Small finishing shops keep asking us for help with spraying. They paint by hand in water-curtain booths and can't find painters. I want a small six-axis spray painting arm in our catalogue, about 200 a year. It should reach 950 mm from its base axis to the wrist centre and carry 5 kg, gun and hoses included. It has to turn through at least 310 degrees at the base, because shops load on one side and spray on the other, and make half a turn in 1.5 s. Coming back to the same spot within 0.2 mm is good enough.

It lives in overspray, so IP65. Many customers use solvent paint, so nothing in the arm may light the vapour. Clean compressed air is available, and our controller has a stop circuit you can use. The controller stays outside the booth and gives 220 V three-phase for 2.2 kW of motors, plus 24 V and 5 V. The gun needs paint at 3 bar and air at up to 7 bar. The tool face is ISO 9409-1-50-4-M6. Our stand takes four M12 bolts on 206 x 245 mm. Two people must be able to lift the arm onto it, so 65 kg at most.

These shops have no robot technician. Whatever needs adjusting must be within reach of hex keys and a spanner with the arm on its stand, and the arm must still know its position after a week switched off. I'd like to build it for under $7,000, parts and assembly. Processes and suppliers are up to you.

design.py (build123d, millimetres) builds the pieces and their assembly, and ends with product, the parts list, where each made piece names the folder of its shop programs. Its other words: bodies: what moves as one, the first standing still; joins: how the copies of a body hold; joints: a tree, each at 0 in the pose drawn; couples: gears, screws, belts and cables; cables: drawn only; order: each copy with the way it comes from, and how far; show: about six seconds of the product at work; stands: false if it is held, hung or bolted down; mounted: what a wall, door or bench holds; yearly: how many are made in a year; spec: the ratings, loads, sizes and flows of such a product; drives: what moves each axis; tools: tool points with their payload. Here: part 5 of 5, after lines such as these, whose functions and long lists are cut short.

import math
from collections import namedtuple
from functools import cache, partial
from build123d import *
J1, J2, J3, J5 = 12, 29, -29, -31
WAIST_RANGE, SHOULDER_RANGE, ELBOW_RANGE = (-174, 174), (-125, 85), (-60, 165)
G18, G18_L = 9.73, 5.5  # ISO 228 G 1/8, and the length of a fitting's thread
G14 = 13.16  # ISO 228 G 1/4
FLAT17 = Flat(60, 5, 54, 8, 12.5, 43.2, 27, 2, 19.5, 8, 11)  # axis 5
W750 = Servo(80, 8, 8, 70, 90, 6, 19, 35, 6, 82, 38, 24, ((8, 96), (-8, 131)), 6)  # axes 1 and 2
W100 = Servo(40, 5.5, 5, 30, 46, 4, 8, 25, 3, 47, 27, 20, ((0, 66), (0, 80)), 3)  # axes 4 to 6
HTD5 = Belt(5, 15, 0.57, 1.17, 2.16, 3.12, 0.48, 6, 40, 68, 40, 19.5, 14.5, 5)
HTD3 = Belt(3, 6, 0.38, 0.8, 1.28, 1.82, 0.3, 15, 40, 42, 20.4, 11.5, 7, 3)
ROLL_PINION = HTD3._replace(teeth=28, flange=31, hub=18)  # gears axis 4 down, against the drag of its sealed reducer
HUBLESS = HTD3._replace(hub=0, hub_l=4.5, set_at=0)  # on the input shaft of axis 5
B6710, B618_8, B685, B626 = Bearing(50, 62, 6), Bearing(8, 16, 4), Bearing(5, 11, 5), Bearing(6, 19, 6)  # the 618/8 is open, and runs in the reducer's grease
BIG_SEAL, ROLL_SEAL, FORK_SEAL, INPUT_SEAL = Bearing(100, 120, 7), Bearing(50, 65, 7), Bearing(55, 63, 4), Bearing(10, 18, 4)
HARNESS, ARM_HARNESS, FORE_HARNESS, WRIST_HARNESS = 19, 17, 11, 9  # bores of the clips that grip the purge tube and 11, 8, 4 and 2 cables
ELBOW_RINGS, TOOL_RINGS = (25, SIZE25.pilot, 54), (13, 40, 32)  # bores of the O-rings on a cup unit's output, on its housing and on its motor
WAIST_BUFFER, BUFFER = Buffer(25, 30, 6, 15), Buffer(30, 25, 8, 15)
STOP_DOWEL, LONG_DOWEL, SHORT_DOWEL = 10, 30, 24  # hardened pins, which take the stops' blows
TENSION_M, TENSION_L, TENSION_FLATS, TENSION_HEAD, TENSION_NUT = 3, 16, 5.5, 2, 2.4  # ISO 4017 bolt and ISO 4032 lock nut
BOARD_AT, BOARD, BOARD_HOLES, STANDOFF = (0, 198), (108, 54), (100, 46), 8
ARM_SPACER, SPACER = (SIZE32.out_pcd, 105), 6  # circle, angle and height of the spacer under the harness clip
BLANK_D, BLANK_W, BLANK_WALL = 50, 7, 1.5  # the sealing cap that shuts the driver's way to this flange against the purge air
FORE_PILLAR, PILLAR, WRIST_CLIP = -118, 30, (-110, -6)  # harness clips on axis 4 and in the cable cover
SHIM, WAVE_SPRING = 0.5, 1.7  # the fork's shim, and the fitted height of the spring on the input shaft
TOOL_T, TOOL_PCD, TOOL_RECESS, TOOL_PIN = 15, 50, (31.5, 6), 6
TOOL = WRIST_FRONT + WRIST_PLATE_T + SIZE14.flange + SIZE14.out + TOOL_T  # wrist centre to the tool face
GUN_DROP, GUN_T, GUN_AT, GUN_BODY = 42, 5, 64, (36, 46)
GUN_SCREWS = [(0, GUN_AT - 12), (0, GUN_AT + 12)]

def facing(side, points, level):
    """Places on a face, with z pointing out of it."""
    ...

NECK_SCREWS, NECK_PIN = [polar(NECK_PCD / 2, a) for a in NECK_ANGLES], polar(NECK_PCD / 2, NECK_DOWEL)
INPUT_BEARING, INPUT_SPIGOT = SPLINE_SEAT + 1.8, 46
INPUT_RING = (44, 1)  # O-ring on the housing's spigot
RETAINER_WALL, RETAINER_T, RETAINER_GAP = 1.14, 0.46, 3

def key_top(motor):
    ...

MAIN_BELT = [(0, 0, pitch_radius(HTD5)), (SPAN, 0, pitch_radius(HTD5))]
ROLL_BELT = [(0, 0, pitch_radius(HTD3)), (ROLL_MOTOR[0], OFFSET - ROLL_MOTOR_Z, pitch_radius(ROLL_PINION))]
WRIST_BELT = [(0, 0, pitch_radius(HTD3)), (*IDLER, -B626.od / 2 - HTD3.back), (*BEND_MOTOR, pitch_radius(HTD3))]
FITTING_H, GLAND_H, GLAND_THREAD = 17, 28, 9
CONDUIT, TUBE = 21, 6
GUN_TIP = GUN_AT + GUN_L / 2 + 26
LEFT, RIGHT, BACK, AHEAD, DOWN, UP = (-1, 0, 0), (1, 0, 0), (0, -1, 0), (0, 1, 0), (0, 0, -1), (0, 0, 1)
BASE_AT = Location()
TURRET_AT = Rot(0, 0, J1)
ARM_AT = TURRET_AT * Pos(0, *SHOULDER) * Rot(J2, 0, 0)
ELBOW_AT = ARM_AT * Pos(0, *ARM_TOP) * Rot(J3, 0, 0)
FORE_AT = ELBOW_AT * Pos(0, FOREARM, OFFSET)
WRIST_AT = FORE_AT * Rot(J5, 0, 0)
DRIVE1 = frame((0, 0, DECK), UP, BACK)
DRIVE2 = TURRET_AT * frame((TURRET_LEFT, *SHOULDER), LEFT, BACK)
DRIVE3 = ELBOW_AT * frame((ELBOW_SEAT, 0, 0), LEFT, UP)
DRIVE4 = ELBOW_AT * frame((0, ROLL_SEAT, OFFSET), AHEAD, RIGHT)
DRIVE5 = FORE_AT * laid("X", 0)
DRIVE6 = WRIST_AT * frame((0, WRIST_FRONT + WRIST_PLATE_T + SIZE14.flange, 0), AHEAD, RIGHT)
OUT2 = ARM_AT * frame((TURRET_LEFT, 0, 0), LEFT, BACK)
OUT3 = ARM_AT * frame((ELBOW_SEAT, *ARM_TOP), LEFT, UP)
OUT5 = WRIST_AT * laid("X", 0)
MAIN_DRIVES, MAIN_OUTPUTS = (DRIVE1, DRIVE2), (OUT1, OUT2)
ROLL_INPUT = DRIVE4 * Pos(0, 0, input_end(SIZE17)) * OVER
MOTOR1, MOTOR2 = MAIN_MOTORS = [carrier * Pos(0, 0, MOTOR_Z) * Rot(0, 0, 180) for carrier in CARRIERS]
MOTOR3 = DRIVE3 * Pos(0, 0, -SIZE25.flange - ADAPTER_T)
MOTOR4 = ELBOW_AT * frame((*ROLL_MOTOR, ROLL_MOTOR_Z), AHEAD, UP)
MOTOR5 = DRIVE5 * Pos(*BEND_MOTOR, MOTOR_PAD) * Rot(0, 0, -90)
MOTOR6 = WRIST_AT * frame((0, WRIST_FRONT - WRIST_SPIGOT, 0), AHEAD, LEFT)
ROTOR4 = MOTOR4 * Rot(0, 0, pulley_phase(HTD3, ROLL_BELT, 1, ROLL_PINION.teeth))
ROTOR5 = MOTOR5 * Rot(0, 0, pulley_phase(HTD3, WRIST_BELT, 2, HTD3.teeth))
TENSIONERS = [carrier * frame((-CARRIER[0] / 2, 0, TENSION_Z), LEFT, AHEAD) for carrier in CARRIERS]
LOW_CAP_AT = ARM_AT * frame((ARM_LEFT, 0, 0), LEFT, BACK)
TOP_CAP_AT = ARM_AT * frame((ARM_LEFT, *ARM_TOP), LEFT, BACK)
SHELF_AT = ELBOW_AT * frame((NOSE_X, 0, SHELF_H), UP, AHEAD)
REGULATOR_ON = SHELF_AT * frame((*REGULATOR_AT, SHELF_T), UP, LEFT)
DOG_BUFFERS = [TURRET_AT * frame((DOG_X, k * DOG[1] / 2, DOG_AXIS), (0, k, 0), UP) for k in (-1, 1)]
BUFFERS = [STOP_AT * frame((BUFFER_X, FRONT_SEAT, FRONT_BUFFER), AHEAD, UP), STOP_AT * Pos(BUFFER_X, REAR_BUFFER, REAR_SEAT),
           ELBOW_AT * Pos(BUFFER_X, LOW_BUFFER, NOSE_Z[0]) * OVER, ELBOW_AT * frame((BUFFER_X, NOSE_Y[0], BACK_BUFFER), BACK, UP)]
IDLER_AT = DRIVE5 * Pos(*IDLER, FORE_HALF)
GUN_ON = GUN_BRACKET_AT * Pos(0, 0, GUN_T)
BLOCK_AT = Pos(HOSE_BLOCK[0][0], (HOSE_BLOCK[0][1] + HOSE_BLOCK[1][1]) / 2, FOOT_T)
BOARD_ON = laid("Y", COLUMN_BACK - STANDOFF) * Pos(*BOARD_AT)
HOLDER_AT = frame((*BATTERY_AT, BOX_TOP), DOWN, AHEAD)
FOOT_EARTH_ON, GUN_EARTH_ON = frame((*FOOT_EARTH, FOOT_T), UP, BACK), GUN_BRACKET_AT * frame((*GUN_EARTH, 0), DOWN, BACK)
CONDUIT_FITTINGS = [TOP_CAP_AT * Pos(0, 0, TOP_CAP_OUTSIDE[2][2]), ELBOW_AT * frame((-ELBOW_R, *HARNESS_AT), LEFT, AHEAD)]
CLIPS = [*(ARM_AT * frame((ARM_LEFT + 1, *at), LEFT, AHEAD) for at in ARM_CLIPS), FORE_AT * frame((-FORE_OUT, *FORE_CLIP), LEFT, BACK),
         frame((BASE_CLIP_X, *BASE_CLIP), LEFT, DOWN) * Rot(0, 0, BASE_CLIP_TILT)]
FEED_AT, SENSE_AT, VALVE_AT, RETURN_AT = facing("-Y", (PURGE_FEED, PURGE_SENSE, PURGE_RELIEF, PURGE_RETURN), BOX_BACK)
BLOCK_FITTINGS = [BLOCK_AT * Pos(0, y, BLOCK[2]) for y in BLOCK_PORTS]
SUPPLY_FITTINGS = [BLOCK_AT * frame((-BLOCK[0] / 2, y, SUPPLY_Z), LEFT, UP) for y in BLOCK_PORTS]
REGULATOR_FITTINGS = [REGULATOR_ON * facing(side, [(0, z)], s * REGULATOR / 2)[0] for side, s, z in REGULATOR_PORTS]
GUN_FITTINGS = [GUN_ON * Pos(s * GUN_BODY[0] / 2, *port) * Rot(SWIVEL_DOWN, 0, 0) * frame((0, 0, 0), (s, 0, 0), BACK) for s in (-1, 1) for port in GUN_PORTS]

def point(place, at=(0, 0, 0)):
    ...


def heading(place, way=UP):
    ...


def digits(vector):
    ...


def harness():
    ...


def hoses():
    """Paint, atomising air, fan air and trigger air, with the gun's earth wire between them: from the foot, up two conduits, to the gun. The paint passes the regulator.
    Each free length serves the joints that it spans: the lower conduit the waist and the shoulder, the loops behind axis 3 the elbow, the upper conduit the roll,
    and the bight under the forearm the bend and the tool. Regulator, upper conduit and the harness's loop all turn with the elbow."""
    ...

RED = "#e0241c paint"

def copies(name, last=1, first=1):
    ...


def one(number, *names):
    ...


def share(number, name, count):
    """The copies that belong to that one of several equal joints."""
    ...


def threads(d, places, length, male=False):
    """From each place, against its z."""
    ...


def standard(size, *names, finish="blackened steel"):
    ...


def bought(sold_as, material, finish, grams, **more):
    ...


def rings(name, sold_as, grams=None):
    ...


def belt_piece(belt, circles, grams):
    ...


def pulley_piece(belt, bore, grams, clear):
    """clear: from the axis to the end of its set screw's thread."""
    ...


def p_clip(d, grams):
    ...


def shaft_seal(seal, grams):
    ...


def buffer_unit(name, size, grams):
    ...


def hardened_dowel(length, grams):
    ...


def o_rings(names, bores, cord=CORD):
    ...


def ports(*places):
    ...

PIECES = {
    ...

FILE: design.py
    **rings("Fork bearing", "thin section bearing 6710 2RS, 50 x 62 x 6, sealed, 2.6 kN", 36),
    **rings("Input bearing", "deep groove ball bearing 618/8, open, 8 x 16 x 4, 1.3 kN", 3), **rings("Pilot bearing", "BEARING 685"), **rings("Idler", "BEARING 626"),
    "Main seal": shaft_seal(BIG_SEAL, 55), "Roll seal": shaft_seal(ROLL_SEAL, 20), "Fork seal": shaft_seal(FORK_SEAL, 8), "Input seal": shaft_seal(INPUT_SEAL, 2),
    **o_rings(("Elbow output", "Elbow housing", "Elbow motor", "Tool output", "Tool housing", "Tool motor"), ELBOW_RINGS + TOOL_RINGS), **o_rings(["Input"], INPUT_RING[:1], INPUT_RING[1]),
    "Fork shim": bought("bearing shim 50 x 54, chosen from a set of 0.3 to 0.9 in steps of 0.025", "spring steel", "bright steel", 1.3),
    "Input spring": bought(f"wave spring, crest to crest, for a 5 mm shaft, 2.8 free, 15 N at {WAVE_SPRING}", "spring steel", "bright steel", 0.1, flexible=True),
    "Input retaining ring": bought(f"spiral retaining ring, internal, single turn, for a {B618_8.od} bore, {RETAINER_WALL} x {RETAINER_T}", "spring steel", "bright steel", 0.2, flexible=True),
    **buffer_unit("Waist buffer", WAIST_BUFFER, (17, 8)), **buffer_unit("Stop buffer", BUFFER, (20, 13)),
    "Long stop dowel": hardened_dowel(LONG_DOWEL, 18.5), "Short stop dowel": hardened_dowel(SHORT_DOWEL, 14.8),
    "Main belt": belt_piece(HTD5, MAIN_BELT, 22), "Roll belt": belt_piece(HTD3, ROLL_BELT, 4), "Bend belt": belt_piece(HTD3, WRIST_BELT, 9),
    "Main motor pulley": pulley_piece(HTD5, "bore 19 with keyway", 160, key_top(W750) + 0.2),
    "Wrist motor pulley": pulley_piece(HTD3, "bore 8 with keyway", 30, key_top(W100) + 0.2),
    "Roll motor pulley": pulley_piece(ROLL_PINION, "bore 8 with keyway", 16, key_top(W100) + 0.2),
    "Bend pulley": pulley_piece(HUBLESS, "no hub, bore 8", 24, B618_8.d / 2),
    "Angled plug": bought("servo power plug, angled, keyed, 6 contacts", "PBT-GF30", "black plastic", 6),
    "Straight plug": bought("servo power plug, straight, keyed, 6 contacts", "PBT-GF30", "black plastic", 4),
    "Angled encoder plug": bought("servo encoder plug, angled, keyed, 7 contacts", "PBT-GF30", "grey plastic", 5),
    "Straight encoder plug": bought("servo encoder plug, straight, keyed, 7 contacts", "PBT-GF30", "grey plastic", 3),
    "Signal connector": bought("circular connector, square flange, 23 contacts, keyed, IP67", "zinc", "zinc steel", 95),
    "Power connector": bought("heavy-duty connector, bulkhead housing 16B with insert, 40 contacts and earth, 500 V, 16 A", "aluminium A380", "grey paint", 310),
    "Battery holder": bought("battery holder 1 x AA, with lugs and leads", "PP", "black plastic", 7),
    "Encoder cell": bought("lithium cell ER14505, AA, 3.6 V, not rechargeable", "steel", "purple plastic", 18),
    "Earth terminal": bought("crimp ring terminal M5, 1.5-2.5 mm2", "copper", "tin", 1),

    "Angled earth terminal": bought("crimp ring terminal M5, bent 90 degrees, 1.5-2.5 mm2", "copper", "tin", 1),
    "Harness clip": p_clip(HARNESS, 9), "Arm harness clip": p_clip(ARM_HARNESS, 8), "Forearm harness clip": p_clip(FORE_HARNESS, 6), "Wrist harness clip": p_clip(WRIST_HARNESS, 5),
    "Clip spacer": bought(f"spacer 4.3 x 8, {SPACER} high", "brass", "nickel", 2),
    "Clip pillar": bought(f"hexagon spacer M4, {PILLAR} high, with a stud of 6", "brass", "nickel", 10, threads=threads(4, [BASE_AT], 6, True) + threads(4, [Pos(0, 0, PILLAR)], 8)),
    "Purge valve": bought("relief valve G1/8, opens at 100 mbar, with sintered spark arrester", "brass", "nickel", 12, threads=threads(G18, [BASE_AT], G18_L, True)),
    "Purge feed fitting": bought("push-in bulkhead fitting G1/8, 6 mm tube outside, 4 mm tube inside, 10 bar", "brass", "nickel", 15, threads=threads(G18, [BASE_AT], G18_L, True)),
    "Purge return fitting": bought("push-in fitting G1/4, 10 mm tube, straight, 10 bar", "brass", "nickel", 22, threads=threads(G14, [BASE_AT], 6.5, True)),
    "Standoff": bought("board spacer M3, 8 high, with a stud of 6", "brass", "brass", 2, threads=threads(3, [BASE_AT], 6, True) + threads(3, [Pos(0, 0, STANDOFF)], 6)),
    "Blanking plug": bought(f"sealing cap {BLANK_D} x {BLANK_W} for an H8 bore, steel case covered in fkm, 0.5 bar", "rubber", "black rubber", 20),
    "Conduit fitting": bought("straight swivel fitting M25 x 1.5 for corrugated conduit 21 mm, IP66", "PA6", "black plastic", 13, threads=threads(25, [BASE_AT], GLAND_THREAD, True)),
    "Angled conduit fitting": bought("45 degree fitting M25 x 1.5 for corrugated conduit 21 mm", "PA6", "black plastic", 16, threads=threads(25, [BASE_AT], GLAND_THREAD, True)),
    "Conduit nut": bought("lock nut M25 x 1.5, 30 across flats", "brass", "nickel", 10, threads=threads(25, [Pos(0, 0, 4)], 4)),
    "Conduit clip": p_clip(CONDUIT, 10),
    "Push-in fitting": bought("push-in fitting G1/8, 6 mm tube, straight, 10 bar, stainless", "stainless steel 316", "stainless steel", 11, threads=threads(G18, [BASE_AT], G18_L, True)),
    "Angled push-in fitting": bought("push-in fitting G1/8, 6 mm tube, swivelling, 90 degrees, 10 bar, stainless", "stainless steel 316", "stainless steel", 18,
                                     threads=threads(G18, [BASE_AT], G18_L, True)),
    "Hose block": bought("bulkhead block, four ways G1/8, 10 bar", "stainless steel 304", "stainless steel", 300, threads=ports(*(BLOCK_AT.inverse() * p for p in BLOCK_FITTINGS + SUPPLY_FITTINGS))),
    "Paint regulator": bought("paint pressure regulator, G1/8, 7 bar, M12 stud", "stainless steel 304", "black paint", 220,
                              threads=threads(12, [BASE_AT], 10, True) + ports(*(REGULATOR_ON.inverse() * p for p in REGULATOR_FITTINGS))),
    "Spray gun": bought("automatic spray gun, 1.2 nozzle, 7 bar, four ports G1/8", "stainless steel 304", "chrome", 450,
                        threads=threads(5, facing("-Z", GUN_SCREWS, 0), 9) + ports(*(GUN_ON.inverse() * p for p in GUN_FITTINGS))),
    **standard("ISO4762 M3x8", "Signal connector screw"),
    **standard("ISO4762 M3x12", "Roll pulley screw", "Spline screw", "Tool end screw"),
    **standard("ISO4762 M3x20", "Wrist flange screw", "Idler screw"),
    **standard("ISO4762 M3x20", "Forearm cover screw", finish=RED),
    **standard("ISO4762 M3x25", "Tool reducer screw"),
    **standard("ISO4762 M3x30", "Forearm screw"),
    **standard("ISO4762 M3x35", "Roll reducer screw"),
    **standard("ISO4762 M4x8", "Flexspline screw"),
    **standard("ISO4762 M4x10", "Power connector screw", "Roll motor screw", "Tool flange screw"),
    **standard("ISO4762 M4x12", "Roll bracket screw", "Tool motor screw", "Bend motor screw"),
    **standard("ISO4762 M4x16", "Driven pulley screw"),
    **standard("ISO4762 M4x35", "Hose block screw"),
    **standard("ISO4762 M4x40", "Drive cover screw", finish=RED),
    **standard("ISO4762 M5x8", "Earth screw", finish="zinc steel"),
    **standard("ISO4762 M5x10", "Regulator bracket screw"),
    **standard("ISO4762 M5x12", "Elbow end screw", "Gun screw"),
    **standard("ISO4762 M5x16", "Elbow motor screw"),
    **standard("ISO4762 M5x20", "Main reducer screw", "Main output screw"),
    **standard("ISO4762 M5x30", "Box screw", finish=RED),
    **standard("ISO4762 M5x40", "Elbow reducer screw"),
    **standard("ISO4762 M6x12", "Gun bracket screw"),
    **standard("ISO4762 M6x16", "Main motor screw", "Turret screw"),
    **standard("ISO4762 M6x25", "Carrier screw"),
    **standard("ISO4762 M6x35", "Cradle screw"),
    **standard("ISO4762 M8x16", "Elbow output screw"),
    **standard("ISO4762 M8x35", "Waist stop screw"),
    "Shoulder stop screw": {"bought": "ISO4762 M8x50", "material": "alloy steel, grade 12.9", "finish": "blackened steel"},
    **standard("ISO7380 M3x5", "Holder screw"),
    **standard("ISO7380 M3x6", "Board screw"),
    **standard("ISO7380 M3x8", "Box lid screw", finish=RED),
    **standard("ISO7380 M3x12", "Wrist lid screw"),
    **standard("ISO7380 M4x8", "Bottom cover screw", "Clip screw"),
    **standard("ISO7380 M4x10", "Lid screw", "Shoulder cap screw", "Elbow cap screw", "Harness bracket screw"),
    **standard("ISO7380 M4x12", "Motor cover screw", "Hood screw", "Hand hole screw"),
    **standard("ISO7380 M4x14", "Spacer screw"),
    **standard("ISO7380 M4x16", "Drum screw"),
    **standard("ISO10642 M3x8", "Spline holding screw"),
    **standard("ISO10642 M4x16", "Plate screw"),
    **standard("ISO10642 M8x25", "Elbow stop screw"),
    **standard("ISO4026 M5x8", "Main set screw"),
    **standard("ISO4026 M3x4", "Roll set screw"),
    **standard("ISO4026 M3x5", "Wrist set screw"),
    **standard("ISO4026 M3x10", "Bend set screw"),
    **standard("ISO4026 M12x10", "Key hole plug", finish=RED),
    **standard(f"ISO4017 M{TENSION_M}x{TENSION_L}", "Tension bolt", finish="zinc steel"),
    **standard(f"ISO4032 M{TENSION_M}", "Tension nut", finish="zinc steel"),
    **standard("ISO4035 M12", "Regulator nut", finish="zinc steel"),
    **standard("ISO2338 4x12", "Plate dowel", "Cover dowel", "Fence pin", finish="ground steel"),
    **standard("ISO2338 6x10", "Clocking pin", finish="ground steel"),
    **standard("ISO2338 6x16", "Turret dowel", finish="ground steel"),
}


def motor_case(name, number=1):
    return one(number, f"{name} stator", f"{name} brake", f"{name} encoder")


def whole_motor(name, number=1):
    return motor_case(name, number) + one(number, f"{name} rotor")


def both_rings(name, number=1):
    return one(number, f"{name} outer ring", f"{name} inner ring")


def main_output(n):
    return one(n, "Main reducer output", "Cable tube") + share(n, "Main output screw", 12)


def main_input(n):
    return one(n, "Main reducer input shaft", "Driven pulley") + share(n, "Driven pulley screw", 6)


def main_rotor(n):
    return one(n, "Main motor rotor", "Main motor pulley", "Main set screw")


def whole_buffer(kind, *numbers):
    return [name for number in numbers for name in one(number, f"{kind} buffer", f"{kind} buffer stud")]


def plugs(kind, number):
    return one(number, f"{kind} plug", f"{kind} encoder plug")


BODIES = {
    "base": ["Base-1"],
    "turret": [*main_output(1), *one(1, "Waist shaft", "Turret", "Lid gasket", "Turret lid", "Shoulder gasket", "Shoulder motor cover", "Shoulder cover"),
               *one(2, "Main reducer housing", "Motor carrier", "Tension bolt", "Tension nut", "Main belt", "Main seal"), *motor_case("Main motor", 2),
               *share(2, "Main reducer screw", 12), *share(2, "Carrier screw", 2), *share(2, "Key hole plug", 2), *share(2, "Main motor screw", 4), *plugs("Angled", 2), *share(2, "Drive cover screw", 3),
               *copies("Turret screw", len(NECK_SCREWS)), *copies("Lid screw", 4), *share(1, "Motor cover screw", 4),
               "Harness clip-2", "Clamp plate-2", *one(1, "Clip spacer", "Spacer screw", "Waist sleeve", "Turret dowel", "Stop cradle", "Stop dog", "Shoulder stop"), *share(2, "Cover dowel", 2),
               *copies("Cradle screw", 4), *share(1, "Short stop dowel", 2), *whole_buffer("Waist", 1, 2), *copies("Shoulder stop screw", 2), *copies("Long stop dowel", 5, 4), *whole_buffer("Stop", 1, 2)],
    "upper arm": [*main_output(2), *one(1, "Upper arm", "Shoulder sleeve", "Shoulder cap", "Elbow cap", "Elbow reducer output", "Elbow output O-ring", "Conduit fitting", "Angled earth terminal", "Arm harness clip"),
                  *one(2, "Earth screw", "Clip spacer", "Spacer screw"), "Key hole plug-5", *copies("Shoulder cap screw", 4), *copies("Elbow cap screw", 4), *copies("Elbow output screw", 8),
                  *copies("Conduit clip", 2), *copies("Clip screw", 2)],
    "elbow": [*one(1, "Elbow housing", "Elbow reducer housing", "Elbow motor flange", "Elbow gasket", "Elbow motor cover", "Elbow hood", "Roll motor bracket", "Roll belt",
                   "Roll reducer housing", "Roll bearing ring", "Roll seal", "Regulator bracket", "Paint regulator", "Regulator nut", "Angled conduit fitting", "Conduit nut"),
              *one(2, "Conduit fitting", "Arm harness clip"), "Clip screw-6", *motor_case("Elbow motor"), *motor_case("Wrist motor", 1),
              *copies("Elbow reducer screw", 8), *copies("Elbow motor screw", 4), *plugs("Angled", 3), *plugs("Straight", 1), *share(2, "Motor cover screw", 4),
              *copies("Hood screw", 5), *copies("Roll bracket screw", 2), *copies("Roll motor screw", 4), *copies("Roll reducer screw", 12),
              *one(1, "Elbow stop", "Elbow housing O-ring", "Elbow motor O-ring"), *share(2, "Short stop dowel", 2), *whole_buffer("Stop", 3, 4),
              *copies("Elbow stop screw", 2), *copies("Regulator bracket screw", 2), *copies("Push-in fitting", 6, 5)],
    "forearm": [*one(1, "Forearm", "Roll reducer output", "Roll shaft", "Roll tube", "Blanking plug", "Side plate", "Bend belt", "Idler post", "Idler screw", "Idler inner ring",
                     "Input housing", "Input bearing outer ring", "Input retaining ring", "Input seal", "Input O-ring", "Bend circular spline", "Cable cover", "Belt cover", "Clip pillar", "Forearm harness clip", "Wrist harness clip"),
                *one(3, "Conduit clip", "Clip screw"), *copies("Clip screw", 8, 7), *motor_case("Wrist motor", 2), *plugs("Straight", 2), *copies("Forearm screw", 12), *copies("Plate dowel", 2),
                *copies("Plate screw", 7), *copies("Bend motor screw", 4), *copies("Spline holding screw", 2), *copies("Spline screw", 6), *copies("Fork bearing outer ring", 2),
                *copies("Fork seal", 2), *copies("Forearm gasket", 2), *copies("Forearm cover screw", 14)],
    "wrist": [*one(1, "Wrist body", "Bend flexspline", "Pilot bearing outer ring", "Wrist lid", "Wrist motor flange", "Tool reducer housing"), *motor_case("Wrist motor", 3),
              *one(1, "Fork shim", "Cable drum", "Tool housing O-ring", "Tool motor O-ring"), "Wrist harness clip-2", *copies("Drum screw", 2),
              *plugs("Straight", 3), *copies("Flexspline screw", FLAT17.boss_n), *copies("Fork bearing inner ring", 2), *copies("Fork sleeve", 2), *copies("Wrist lid screw", 4),
              *copies("Wrist flange screw", 4), *copies("Tool motor screw", 4), *copies("Tool reducer screw", 6)],
    "tool": [*one(1, "Tool flange", "Tool reducer output", "Tool output O-ring", "Gun bracket", "Gun spigot", "Clocking pin", "Spray gun"), *copies("Tool flange screw", 6), *copies("Gun bracket screw", 4),
             *copies("Gun screw", 2), *copies("Fence pin", 2), *copies("Angled push-in fitting", 4), "Earth terminal-3", "Earth screw-4"],
    "waist input": main_input(1), "waist rotor": main_rotor(1),
    "shoulder input": main_input(2), "shoulder rotor": main_rotor(2),
    "elbow rotor": one(1, "Elbow motor rotor", "Elbow wave generator", "Elbow end screw"),
    "roll input": [*one(1, "Roll reducer input shaft", "Roll pulley"), *copies("Roll pulley screw", 6)], "roll rotor": one(1, "Wrist motor rotor", "Roll motor pulley", "Roll set screw"),
    "bend input": one(1, "Bend input shaft", "Bend wave generator", "Input bearing inner ring", "Pilot bearing inner ring", "Input spring", "Bend pulley", "Bend set screw"),
    "bend rotor": ["Wrist motor rotor-2", "Wrist motor pulley-1", "Wrist set screw-1"],
    "idler": ["Idler outer ring-1"],
    "tool rotor": ["Wrist motor rotor-3", "Tool wave generator-1", "Tool end screw-1"],
}
PRESSED = [("Cable tube-1", "Waist shaft-1"), ("Cable tube-2", "Upper arm-1"), ("Roll tube-1", "Roll shaft-1"),
           ("Main seal-1", "Waist cover-1"), ("Main seal-2", "Shoulder cover-1"), ("Roll seal-1", "Roll bearing ring-1"),
           ("Fork seal-1", "Forearm-1"), ("Fork seal-2", "Side plate-1"), ("Input seal-1", "Input housing-1"),
           ("Waist sleeve-1", "Waist shaft-1"), ("Shoulder sleeve-1", "Upper arm-1"), ("Fork sleeve-1", "Wrist body-1"), ("Fork sleeve-2", "Wrist body-1"),
           ("Fork bearing outer ring-1", "Forearm-1"), ("Fork bearing outer ring-2", "Side plate-1"),
           ("Input bearing outer ring-1", "Input housing-1"), ("Input bearing inner ring-1", "Bend input shaft-1"),
           ("Pilot bearing outer ring-1", "Wrist body-1"), ("Bend wave generator-1", "Bend input shaft-1"),
           ("Idler inner ring-1", "Idler post-1"), ("Blanking plug-1", "Forearm-1"), ("Plate dowel-1", "Forearm-1"), ("Plate dowel-2", "Forearm-1"),
           ("Turret dowel-1", "Waist shaft-1"), *((name, "Elbow housing-1") for name in share(2, "Short stop dowel", 2)),
           *((name, "Base-1") for name in share(1, "Cover dowel", 2) + copies("Long stop dowel", 3)),
           *((name, "Turret-1") for name in share(2, "Cover dowel", 2) + copies("Long stop dowel", 5, 4) + share(1, "Short stop dowel", 2)),
           *((name, "Gun bracket-1") for name in ("Gun spigot-1", "Clocking pin-1", *copies("Fence pin", 2))),
           # the motors' plugs are pushed on by hand and held by a latch
           *zip((plug for kind in ("Angled", "Straight") for n in (1, 2, 3) for plug in plugs(kind, n)),
                (f"{name} motor {part}-{n}" for name, n in (("Main", 1), ("Main", 2), ("Elbow", 1), ("Wrist", 1), ("Wrist", 2), ("Wrist", 3)) for part in ("brake", "encoder")))]


def hinge(name, on_body, moves, place, way=UP, travel=None, pose=0):
    return {"name": name, "type": "hinge", "on": on_body, "moves": moves, "at": digits(place.position), "axis": digits(heading(place, way)),
            **({"range": [end - pose for end in travel]} if travel else {})}


def put(names, place=BASE_AT, way=UP, travel=50):
    return {"put": [names] if isinstance(names, str) else names, "from": digits(heading(place, way)), "travel": travel}


def put_by(names, place, *moves):
    return {"put": [names] if isinstance(names, str) else names, "path": [digits(heading(place, move)) for move in moves]}


def first(names):
    return {"put": [names] if isinstance(names, str) else names}


def group(name, *steps):
    return {"group": name, "steps": list(steps)}


def wound(belt):
    # The belts are endless: each is slipped over its pulleys slack, and tightened by sliding the motor or the idler
    return {"put": [belt], "in_place": "wound"}


def main_reducer_steps(n):
    drive = MAIN_DRIVES[n - 1]
    return [group(f"reducer {n}", first(one(n, "Main reducer housing", "Main reducer output", "Main reducer input shaft")),
                  put(f"Driven pulley-{n}", drive, DOWN), put(share(n, "Driven pulley screw", 6), drive, DOWN)),
            put(f"@reducer {n}", drive, UP, 90), put(share(n, "Main reducer screw", 12), drive)]


def carrier_group(n):
    return group(f"carrier {n}", first(f"Tension bolt-{n}"), put(f"Tension nut-{n}", TENSIONERS[n - 1], DOWN, 20), put(f"Motor carrier-{n}", TENSIONERS[n - 1], DOWN, 20))


def main_motor_steps(n):
    drive, motor = MAIN_DRIVES[n - 1], MAIN_MOTORS[n - 1]
    return [put(f"Clamp plate-{n}", drive), put(share(n, "Carrier screw", 2), drive),
            group(f"motor {n}", first(whole_motor("Main motor", n)), put(f"Main motor pulley-{n}", motor), put(f"Main set screw-{n}", motor, RIGHT, 20), put(plugs("Angled", n), motor, RIGHT, 20)),
            put(f"@motor {n}", motor, DOWN, 230), put(share(n, "Main motor screw", 4), motor, DOWN, 190), wound(f"Main belt-{n}"),
            group(f"cover {n}", first(("Waist cover-1", "Shoulder cover-1")[n - 1]), put(f"Main seal-{n}", drive, DOWN)),
            put(f"@cover {n}", drive), put(share(n, "Drive cover screw", 3), drive), put(share(n, "Key hole plug", 2), drive)]


def buffer_step(kind, number, place):
    return put(whole_buffer(kind, number), place, UP, 17)


def fitting_steps(number, places):
    return [put(f"Push-in fitting-{number + k}", place, UP, 12) for k, place in enumerate(places)]


# Screws and plugs go in with thread sealant that also locks them. Covers, caps and lids without a foam gasket are bedded in liquid gasket
# The harness is drawn through each joint before its covers go on, and then gets its plug housings. It runs through the belts of axes 1, 2 and 4, and is drawn back to change them
# Sleeves, tubes and all dowels but the side plate's two are pressed in on the bench, so that their presses bear on no reducer.
ORDER = [
    first("Base-1"), put(share(1, "Cover dowel", 2)), put(copies("Long stop dowel", 3), way=LEFT), *main_reducer_steps(1), carrier_group(1), put("@carrier 1", way=DOWN, travel=260), *main_motor_steps(1),
    group("waist shaft", first("Waist shaft-1"), put("Waist sleeve-1", way=DOWN), put("Cable tube-1", travel=120), put("Turret dowel-1")),
    put("@waist shaft", travel=120), put(share(1, "Main output screw", 12)),
    put("Waist stop-1", way=LEFT), put(copies("Waist stop screw", 2), way=LEFT),
    group("dog", first("Stop dog-1"), *(buffer_step("Waist", k + 1, place) for k, place in enumerate(DOG_BUFFERS))), group("cradle", first("Stop cradle-1"), put("@dog")),
    group("turret", first("Turret-1"), put(share(2, "Cover dowel", 2) + copies("Long stop dowel", 5, 4), DRIVE2), put(share(1, "Short stop dowel", 2), way=DOWN),
          put("@cradle", way=DOWN), put(copies("Cradle screw", 4), way=DOWN)),
    put("@turret"), put(copies("Turret screw", len(NECK_SCREWS)), travel=200),
    carrier_group(2), put_by("@carrier 2", TURRET_AT, (26, 0, 0), (0, 20, 0), (0, 0, 140)), *main_reducer_steps(2), *main_motor_steps(2),
    put("Clip spacer-1", travel=140), put("Harness clip-2", travel=140), put("Spacer screw-1", travel=140),
    group("shoulder stop", first("Shoulder stop-1"), buffer_step("Stop", 1, BUFFERS[0]), buffer_step("Stop", 2, BUFFERS[1])),
    put("@shoulder stop", DRIVE2), put(copies("Shoulder stop screw", 2), DRIVE2, UP, 60),
    group("upper arm", first("Upper arm-1"), put("Shoulder sleeve-1", OUT2, DOWN), put("Cable tube-2", OUT2, UP, 140), put("Elbow output O-ring-1", OUT3, DOWN, 10)),
    put("@upper arm", OUT2, UP, 120), put(share(2, "Main output screw", 12), OUT2, UP, 60),
    put("Angled earth terminal-1", OUT2), put("Earth screw-2", OUT2),
    put("Clip spacer-2", OUT2), put_by("Arm harness clip-1", ARM_AT, (0, 0, -5), (-50, 0, 0)), put("Spacer screw-2", OUT2),
    group("elbow",
          first("Elbow housing-1"), put(share(2, "Short stop dowel", 2), DRIVE3),
          put_by(one(1, "Elbow reducer housing", "Elbow reducer output", "Elbow wave generator"), ELBOW_AT, (36, 0, 0), (0, 0, 130)),
          group("motor flange", first("Elbow motor flange-1"), put("Elbow housing O-ring-1", DRIVE3, UP, 10), put("Elbow motor O-ring-1", DRIVE3, DOWN, 10)),
          put_by("@motor flange", ELBOW_AT, (20, 0, 0), (0, 0, 130)), put(copies("Elbow reducer screw", 8), DRIVE3),
          put(whole_motor("Elbow motor"), MOTOR3, DOWN, 100), put(copies("Elbow motor screw", 4), MOTOR3, DOWN, 170), put("Elbow end screw-1", DRIVE3),
          put(plugs("Angled", 3), MOTOR3, RIGHT, 20),
          group("roll motor", first("Roll motor bracket-1"), put(whole_motor("Wrist motor", 1), MOTOR4, DOWN), put(copies("Roll motor screw", 4), MOTOR4, DOWN, 110),
                put("Roll motor pulley-1", MOTOR4), put("Roll set screw-1", ROTOR4, RIGHT, 30), put(plugs("Straight", 1), MOTOR4, RIGHT, 20)),
          put_by("@roll motor", ELBOW_AT, (-4, 0, 2), (0, 0, 150)), put(copies("Roll bracket screw", 2), ELBOW_AT, UP, 130),
          group("roll reducer", first(one(1, "Roll reducer housing", "Roll reducer output", "Roll reducer input shaft")), put("Roll pulley-1", ROLL_INPUT), put(copies("Roll pulley screw", 6), ROLL_INPUT)),
          put("@roll reducer", DRIVE4, UP, 70), wound("Roll belt-1"),
          group("roll shaft", first("Roll shaft-1"), put("Roll tube-1", DRIVE4, UP, 100)), put("@roll shaft", DRIVE4, UP, 100), group("bearing ring", first("Roll bearing ring-1"), put("Roll seal-1", DRIVE4)),
          put("@bearing ring", DRIVE4), put(copies("Roll reducer screw", 12), DRIVE4), put("Conduit fitting-2", CONDUIT_FITTINGS[1]),
          put("Elbow stop-1", DRIVE3), put(copies("Elbow stop screw", 2), DRIVE3), buffer_step("Stop", 3, BUFFERS[2]), buffer_step("Stop", 4, BUFFERS[3]),
          put("Arm harness clip-2", ELBOW_AT, UP, 100), put("Clip screw-6", ELBOW_AT, UP, 100)),
    put("@elbow", DRIVE3, DOWN, 30), put(copies("Elbow output screw", 8), OUT3, UP, 60), put("Key hole plug-5", OUT3),
    group("forearm", first("Forearm-1"), put(both_rings("Fork bearing", 1), DRIVE5), put("Fork seal-1", DRIVE5)),
    put("@forearm", DRIVE4), put_by(copies("Forearm screw", 12), FORE_AT, (0, 280, 0)), put("Blanking plug-1", DRIVE4, UP, 20),
    put("Clip pillar-1", DRIVE5, UP, 90), put("Forearm harness clip-1", DRIVE5), put("Clip screw-7", DRIVE5, UP, 60), put("Wrist harness clip-1", DRIVE5, DOWN), put("Clip screw-8", DRIVE5, DOWN),
    group("wrist",
          first("Wrist body-1"), put(both_rings("Pilot bearing"), OUT5), put("Bend flexspline-1", OUT5), put(copies("Flexspline screw", FLAT17.boss_n), OUT5),
          put("Fork sleeve-1", OUT5, DOWN), put("Fork sleeve-2", OUT5), put("Fork shim-1", OUT5, DOWN),
          group("tool motor", first("Wrist motor flange-1"), put("Tool motor O-ring-1", MOTOR6, DOWN, 10), put(whole_motor("Wrist motor", 3), MOTOR6, DOWN), put(copies("Tool motor screw", 4), MOTOR6, DOWN, 110)),
          put("@tool motor", MOTOR6, UP, 110), put(copies("Wrist flange screw", 4), MOTOR6), put(plugs("Straight", 3), MOTOR6, RIGHT, 30),
          put("Tool housing O-ring-1", DRIVE6, UP, 10), put(one(1, "Tool reducer housing", "Tool reducer output", "Tool wave generator"), DRIVE6), put(copies("Tool reducer screw", 6), DRIVE6), put("Tool end screw-1", DRIVE6),
          group("tool flange", first("Tool flange-1"), put("Tool output O-ring-1", DRIVE6, DOWN, 10)), put("@tool flange", DRIVE6), put(copies("Tool flange screw", 6), DRIVE6),
          put("Wrist lid-1", MOTOR6, DOWN), put(copies("Wrist lid screw", 4), MOTOR6, DOWN)),
    put("@wrist", DRIVE5, UP, 90), put(copies("Plate dowel", 2), DRIVE5),
    group("side plate",
          first("Side plate-1"), put("Bend circular spline-1", DRIVE5, DOWN), put(copies("Spline holding screw", 2), DRIVE5),
          put(both_rings("Fork bearing", 2), DRIVE5, DOWN), put("Fork seal-2", DRIVE5, DOWN),
          put(whole_motor("Wrist motor", 2), DRIVE5, DOWN), put(copies("Bend motor screw", 4), DRIVE5, DOWN, 110), put(plugs("Straight", 2), MOTOR5, RIGHT, 20),
          put("Wrist motor pulley-1", DRIVE5), put("Wrist set screw-1", ROTOR5, RIGHT, 30),
          put("Idler post-1", DRIVE5), put("Idler screw-1", DRIVE5, DOWN), put(both_rings("Idler"), DRIVE5)),
    # The fork is first closed on the thinnest shim, and the wrist's end float is clocked; the shim that stays is thicker by that float, to 0.025.
    put("@side plate", DRIVE5, UP, 120), put(copies("Plate screw", 7), DRIVE5),
    put("Cable drum-1", DRIVE5, DOWN), put("Wrist harness clip-2", DRIVE5, DOWN), put(copies("Drum screw", 2), DRIVE5, DOWN),
    group("bend input",
          first("Input housing-1"), put("Input O-ring-1", DRIVE5, DOWN, 10), put(both_rings("Input bearing"), DRIVE5, DOWN), put("Input retaining ring-1", DRIVE5, DOWN, 10),
          put("Input seal-1", DRIVE5), put("Bend input shaft-1", DRIVE5), put("Bend wave generator-1", DRIVE5, DOWN),
          put("Input spring-1", DRIVE5, DOWN, 10), put("Bend pulley-1", DRIVE5), put("Bend set screw-1", DRIVE5, RIGHT, 30)),
    put("@bend input", DRIVE5), put(copies("Spline screw", 6), DRIVE5), wound("Bend belt-1"),
    put("Forearm gasket-1", DRIVE5, DOWN), put("Cable cover-1", DRIVE5, DOWN), put(share(1, "Forearm cover screw", 7), DRIVE5, DOWN),
    put("Forearm gasket-2", DRIVE5), put("Belt cover-1", DRIVE5), put(share(2, "Forearm cover screw", 7), DRIVE5),
    put("Elbow hood-1", ELBOW_AT, UP, 70), put(copies("Hood screw", 2), ELBOW_AT, LEFT, 20), put(copies("Hood screw", 5, 3), ELBOW_AT, RIGHT, 20),
    put("Elbow gasket-1", ELBOW_AT, RIGHT, 110), put("Elbow motor cover-1", ELBOW_AT, RIGHT, 110), put(share(2, "Motor cover screw", 4), ELBOW_AT, RIGHT, 120),
    put("Shoulder cap-1", LOW_CAP_AT), put(copies("Shoulder cap screw", 4), LOW_CAP_AT), put("Elbow cap-1", TOP_CAP_AT), put(copies("Elbow cap screw", 4), TOP_CAP_AT), put("Conduit fitting-1", TOP_CAP_AT),
    put("Regulator bracket-1", DRIVE3), put(copies("Regulator bracket screw", 2), DRIVE3, UP, 20),
    put("Angled conduit fitting-1", SHELF_AT), put("Conduit nut-1", SHELF_AT, DOWN, 10), put("Paint regulator-1", SHELF_AT), put("Regulator nut-1", SHELF_AT, DOWN, 10),
    *fitting_steps(5, REGULATOR_FITTINGS),
    put("Shoulder gasket-1", TURRET_AT, RIGHT), put("Shoulder motor cover-1", TURRET_AT, RIGHT), put(share(1, "Motor cover screw", 4), TURRET_AT, RIGHT),
    put("Lid gasket-1", travel=20), put("Turret lid-1", travel=20), put(copies("Lid screw", 4), travel=20),
    group("harness anchor", first("Harness bracket-1"), put("Harness clip-1"), put("Clip screw-5")),
    put_by("@harness anchor", BASE_AT, (4, 0, 0), (0, -60, 0)), put(copies("Harness bracket screw", 2), BOARD_ON),
    put(copies("Standoff", 4), BOARD_ON), put("Encoder board-1", BOARD_ON), put(copies("Board screw", 4), BOARD_ON),
    put("Earth terminal-1", BOARD_ON), put("Earth screw-1", BOARD_ON),
    put("Box gasket-1", BOARD_ON), put("Rear box-1", BOARD_ON), put(copies("Box screw", 4), BOARD_ON, UP, 90),
    put(["Signal connector-1", "Power connector-1"], BOARD_ON), put(copies("Signal connector screw", 4) + copies("Power connector screw", 4), BOARD_ON),
    *fitting_steps(7, [SENSE_AT]), put(one(1, "Purge feed fitting", "Purge return fitting", "Purge valve"), BOARD_ON, UP, 20),
    group("box lid", first("Box lid-1"), put("Battery holder-1", HOLDER_AT), put(copies("Holder screw", 2), HOLDER_AT), put("Encoder cell-1", HOLDER_AT)),
    put("Box lid gasket-1", travel=20), put("@box lid", travel=25), put(copies("Box lid screw", 4), travel=20),
    put("Hand hole gasket-1", way=LEFT), put("Hand hole cover-1", way=LEFT), put(copies("Hand hole screw", 4), way=LEFT),
    put("Bottom cover-1", way=DOWN), put(copies("Bottom cover screw", 8), way=DOWN),
    put("Hose block-1"), put(copies("Hose block screw", 2)), *fitting_steps(1, BLOCK_FITTINGS), *fitting_steps(8, SUPPLY_FITTINGS), put("Earth terminal-2"), put("Earth screw-3"),
    *(put(f"{name}-{k + 1}", place, UP, 30) for k, place in enumerate(CLIPS) for name in ("Conduit clip", "Clip screw")),
    group("gun bracket", first("Gun bracket-1"), put(["Gun spigot-1", "Clocking pin-1"], DRIVE6, DOWN), put(copies("Fence pin", 2), GUN_ON),
          put("Earth terminal-3", GUN_EARTH_ON), put("Earth screw-4", GUN_EARTH_ON)),
    put("@gun bracket", DRIVE6), put(copies("Gun bracket screw", 4), DRIVE6, UP, 110),
    put("Spray gun-1", GUN_ON, UP, 70), put(copies("Gun screw", 2), GUN_ON, DOWN),
    *(put(f"Angled push-in fitting-{k + 1}", place, UP, 12) for k, place in enumerate(GUN_FITTINGS)),
]


def reducer(follows, drive, ratio, *between):
    return {"follows": follows, "drive": drive, "ratio": ratio, "between": list(between), "unit": True}


def belted(follows, drive, belt, *between):
    return {"follows": follows, "drive": drive, "between": list(between), "belt": belt}


def driven(joint, motor, number, rated, peak, speed):
    return {"joint": joint, "by": one(number, f"{motor} stator", f"{motor} rotor"), "rated": rated, "peak": peak, "speed": speed, "brake": True}


product = {
    "name": "Six-axis spray painting arm",
    "yearly": 200,
    "pieces": PIECES,
    "bodies": BODIES,
    "joins": [*([a, b, "press"] for a, b in PRESSED), ["Encoder cell-1", "Battery holder-1", "snap"], ["Input retaining ring-1", "Input housing-1", "snap"]],
    # The ranges are the controller's limits. Axes 1 to 3 meet buffered stops just beyond them. With the gun piped, the controller holds axis 6 to 180 degrees each way.
    # Axes 1 to 3 are mastered with a gauge pin, the others by a pair of notches across the joint
    "joints": [
        hinge("waist", "base", "turret", DRIVE1, UP, WAIST_RANGE, J1),
        hinge("shoulder", "turret", "upper arm", DRIVE2, DOWN, SHOULDER_RANGE, J2),
        hinge("elbow", "upper arm", "elbow", DRIVE3, DOWN, ELBOW_RANGE, J3),
        hinge("roll", "elbow", "forearm", DRIVE4, UP, (-180, 180)),
        hinge("bend", "forearm", "wrist", DRIVE5, UP, (-120, 120), J5),
        hinge("tool", "wrist", "tool", DRIVE6, UP, (-360, 360)),
        hinge("waist input", "base", "waist input", DRIVE1), hinge("waist rotor", "base", "waist rotor", MOTOR1),
        hinge("shoulder input", "turret", "shoulder input", DRIVE2, DOWN), hinge("shoulder rotor", "turret", "shoulder rotor", MOTOR2, DOWN),
        hinge("elbow rotor", "elbow", "elbow rotor", MOTOR3, DOWN),
        hinge("roll input", "elbow", "roll input", DRIVE4), hinge("roll rotor", "elbow", "roll rotor", MOTOR4),
        hinge("bend input", "forearm", "bend input", DRIVE5 * Pos(0, 0, INPUT_BEARING)), hinge("bend rotor", "forearm", "bend rotor", MOTOR5),
        hinge("idler", "forearm", "idler", IDLER_AT),
        hinge("tool rotor", "wrist", "tool rotor", MOTOR6)],
    "couples": [
        reducer("waist input", "waist", -100, "Main reducer input shaft-1", "Main reducer output-1"),
        belted("waist rotor", "waist input", "Main belt-1", "Main motor pulley-1", "Driven pulley-1"),
        reducer("shoulder input", "shoulder", -100, "Main reducer input shaft-2", "Main reducer output-2"),
        belted("shoulder rotor", "shoulder input", "Main belt-2", "Main motor pulley-2", "Driven pulley-2"),
        reducer("elbow rotor", "elbow", 80, "Elbow wave generator-1", "Elbow reducer output-1"),
        reducer("roll input", "roll", -80, "Roll reducer input shaft-1", "Roll reducer output-1"),
        belted("roll rotor", "roll input", "Roll belt-1", "Roll motor pulley-1", "Roll pulley-1"),
        reducer("bend input", "bend", -80, "Bend wave generator-1", "Bend flexspline-1"),
        belted("bend rotor", "bend input", "Bend belt-1", "Wrist motor pulley-1", "Bend pulley-1"),
        # the belt isn't crossed; the idler runs on its back
        {**belted("idler", "bend input", "Bend belt-1", "Idler outer ring-1", "Bend pulley-1"), "crossed": True},
        reducer("tool rotor", "tool", -80, "Tool wave generator-1", "Tool reducer output-1")],
    # Rated: the lesser of the reducer's rating and 70% of the motor's torque times the ratio. Peak: the torque limit that is set in the drive.
    # Axis 4's sealed reducer takes 0.25 N m at its input, so it is rated at (0.32 x 40 / 28 x 0.95 - 0.25) x 80; its motor turns 5870 rpm at most.
    "drives": [driven("waist", "Main motor", 1, 167, 333, 220), driven("shoulder", "Main motor", 2, 167, 333, 270), driven("elbow", "Elbow motor", 1, 71, 137, 375),
               driven("roll", "Wrist motor", 1, 14.7, 43, 308), driven("bend", "Wrist motor", 2, 15, 29, 300), driven("tool", "Wrist motor", 3, 7.8, 23, 342)],
    "tools": [{"on": "Tool flange-1", "at": digits(point(WRIST_AT, (0, TOOL, 0))), "payload_kg": 5}],
    # The controller stands outside the booth. Its two-channel stop circuit opens the contactor of the six drives and drops the brakes' 24 V.
    # Rails:    220 V three-phase from the drives, 4.2 A (peak 13) for axes 1 and 2, 2.8 A (8.5) for axis 3, 1.1 A (3.3) for axes 4 to 6, by the power connector;
    #           24 V, 2.4 A for the six brakes, each from its own relay, by the power connector;
    #           5 V, 0.6 A for the six encoders, from the drives, by the signal connector and the encoder board;
    #           3.6 V, 0.3 mA from the cell, through the board's diode and resistor, for the encoders' turn counts; a 0.47 F capacitor keeps them for 15 minutes while the cell is changed.
    #           This rail alone stays live without purge air. Behind the capacitor, 330 ohms at each socket hold its cable to 11 mA and 10 mW, too little for a spark to ignite solvent.
    # Motors:   drives 1 to 6, each by an orange cable (U, V, W, earth and two brake cores; 0.75 mm2 on axes 1 and 2, 0.5 on axis 3, 0.25 on the wrist) to its brake-end plug.
    # Encoders: the drives' RS-485 inputs, each by a green cable (5 V, data and battery pairs) from its socket on the board to its rear plug.
    # Earth:    from the power connector to a screw of its own on the base, and to another in the upper arm; the motors' earth cores, as thick as their phases, bond the other links.
    #           A wire among the tubes earths the gun to the foot.
    # Purge:    the air unit beside the controller blows clean air through a 4 mm tube in the harness to the wrist. It comes back through every link to the rear box, and leaves
    #           by a 10 mm tube to the unit's flow switch and 20 mbar back-pressure valve, outside the booth. A third tube leads from the box to the pressure switch.
    #           Both switches lie in the stop circuit: 220 V, 24 V and 5 V come on only when 30 l/min have come back for 6 minutes (ten times the arm's 18 l), and drop once the pressure is lost.
    #           A blocked or open line gives no flow, and so no power. The valve on the box only guards the covers against too much pressure.
    # The controller holds the breaker, the fuses of all rails, and the valve whose trigger air opens the gun.
    "cables": harness() + hoses(),
    "order": ORDER,
    "show": [{"move": {"waist": -40, "shoulder": -45, "elbow": 25, "bend": 15}, "seconds": 1},
             {"move": {"waist": 25, "shoulder": -45, "elbow": 25, "roll": -60, "bend": 45, "tool": 60}, "seconds": 1.1},
             {"move": {"waist": 25, "shoulder": -70, "elbow": 20, "roll": -60, "bend": 60, "tool": 90}, "seconds": 0.6},
             {"move": {"waist": -50, "shoulder": -70, "elbow": 20, "roll": 60, "bend": 60, "tool": -90}, "seconds": 1.2},
             {"move": {"waist": -15, "shoulder": -50, "elbow": 70, "roll": 0, "bend": -65, "tool": 0}, "seconds": 1.1},
             {"move": {"waist": 0, "shoulder": 0, "elbow": 0, "roll": 0, "bend": 0, "tool": 0}, "seconds": 1}],
    "stands": False,
    "mounted": ["Base-1"],
    "spec": {"grams": 55000, "volts": 220, "watts": 2200, "ip": 65, "mates": [["Tool flange-1", f"PCD {TOOL_PCD}"]],
             # paint and air run from the hose block to the gun through the tubes among the cables; these are the passages at their two ends
             "flows": [{"of": "paint", "bar": 3, "bore": 1, "in": digits(point(GUN_FITTINGS[0], (0, 0, 1))), "out": digits(point(GUN_ON, (0, GUN_TIP - 7, GUN_BODY[1] / 2)))},
                       {"of": "air", "bar": 7, "bore": 3, "in": digits(point(SUPPLY_FITTINGS[1], (0, 0, 1))), "out": digits(point(BLOCK_FITTINGS[1], (0, 0, 1)))}]},
}
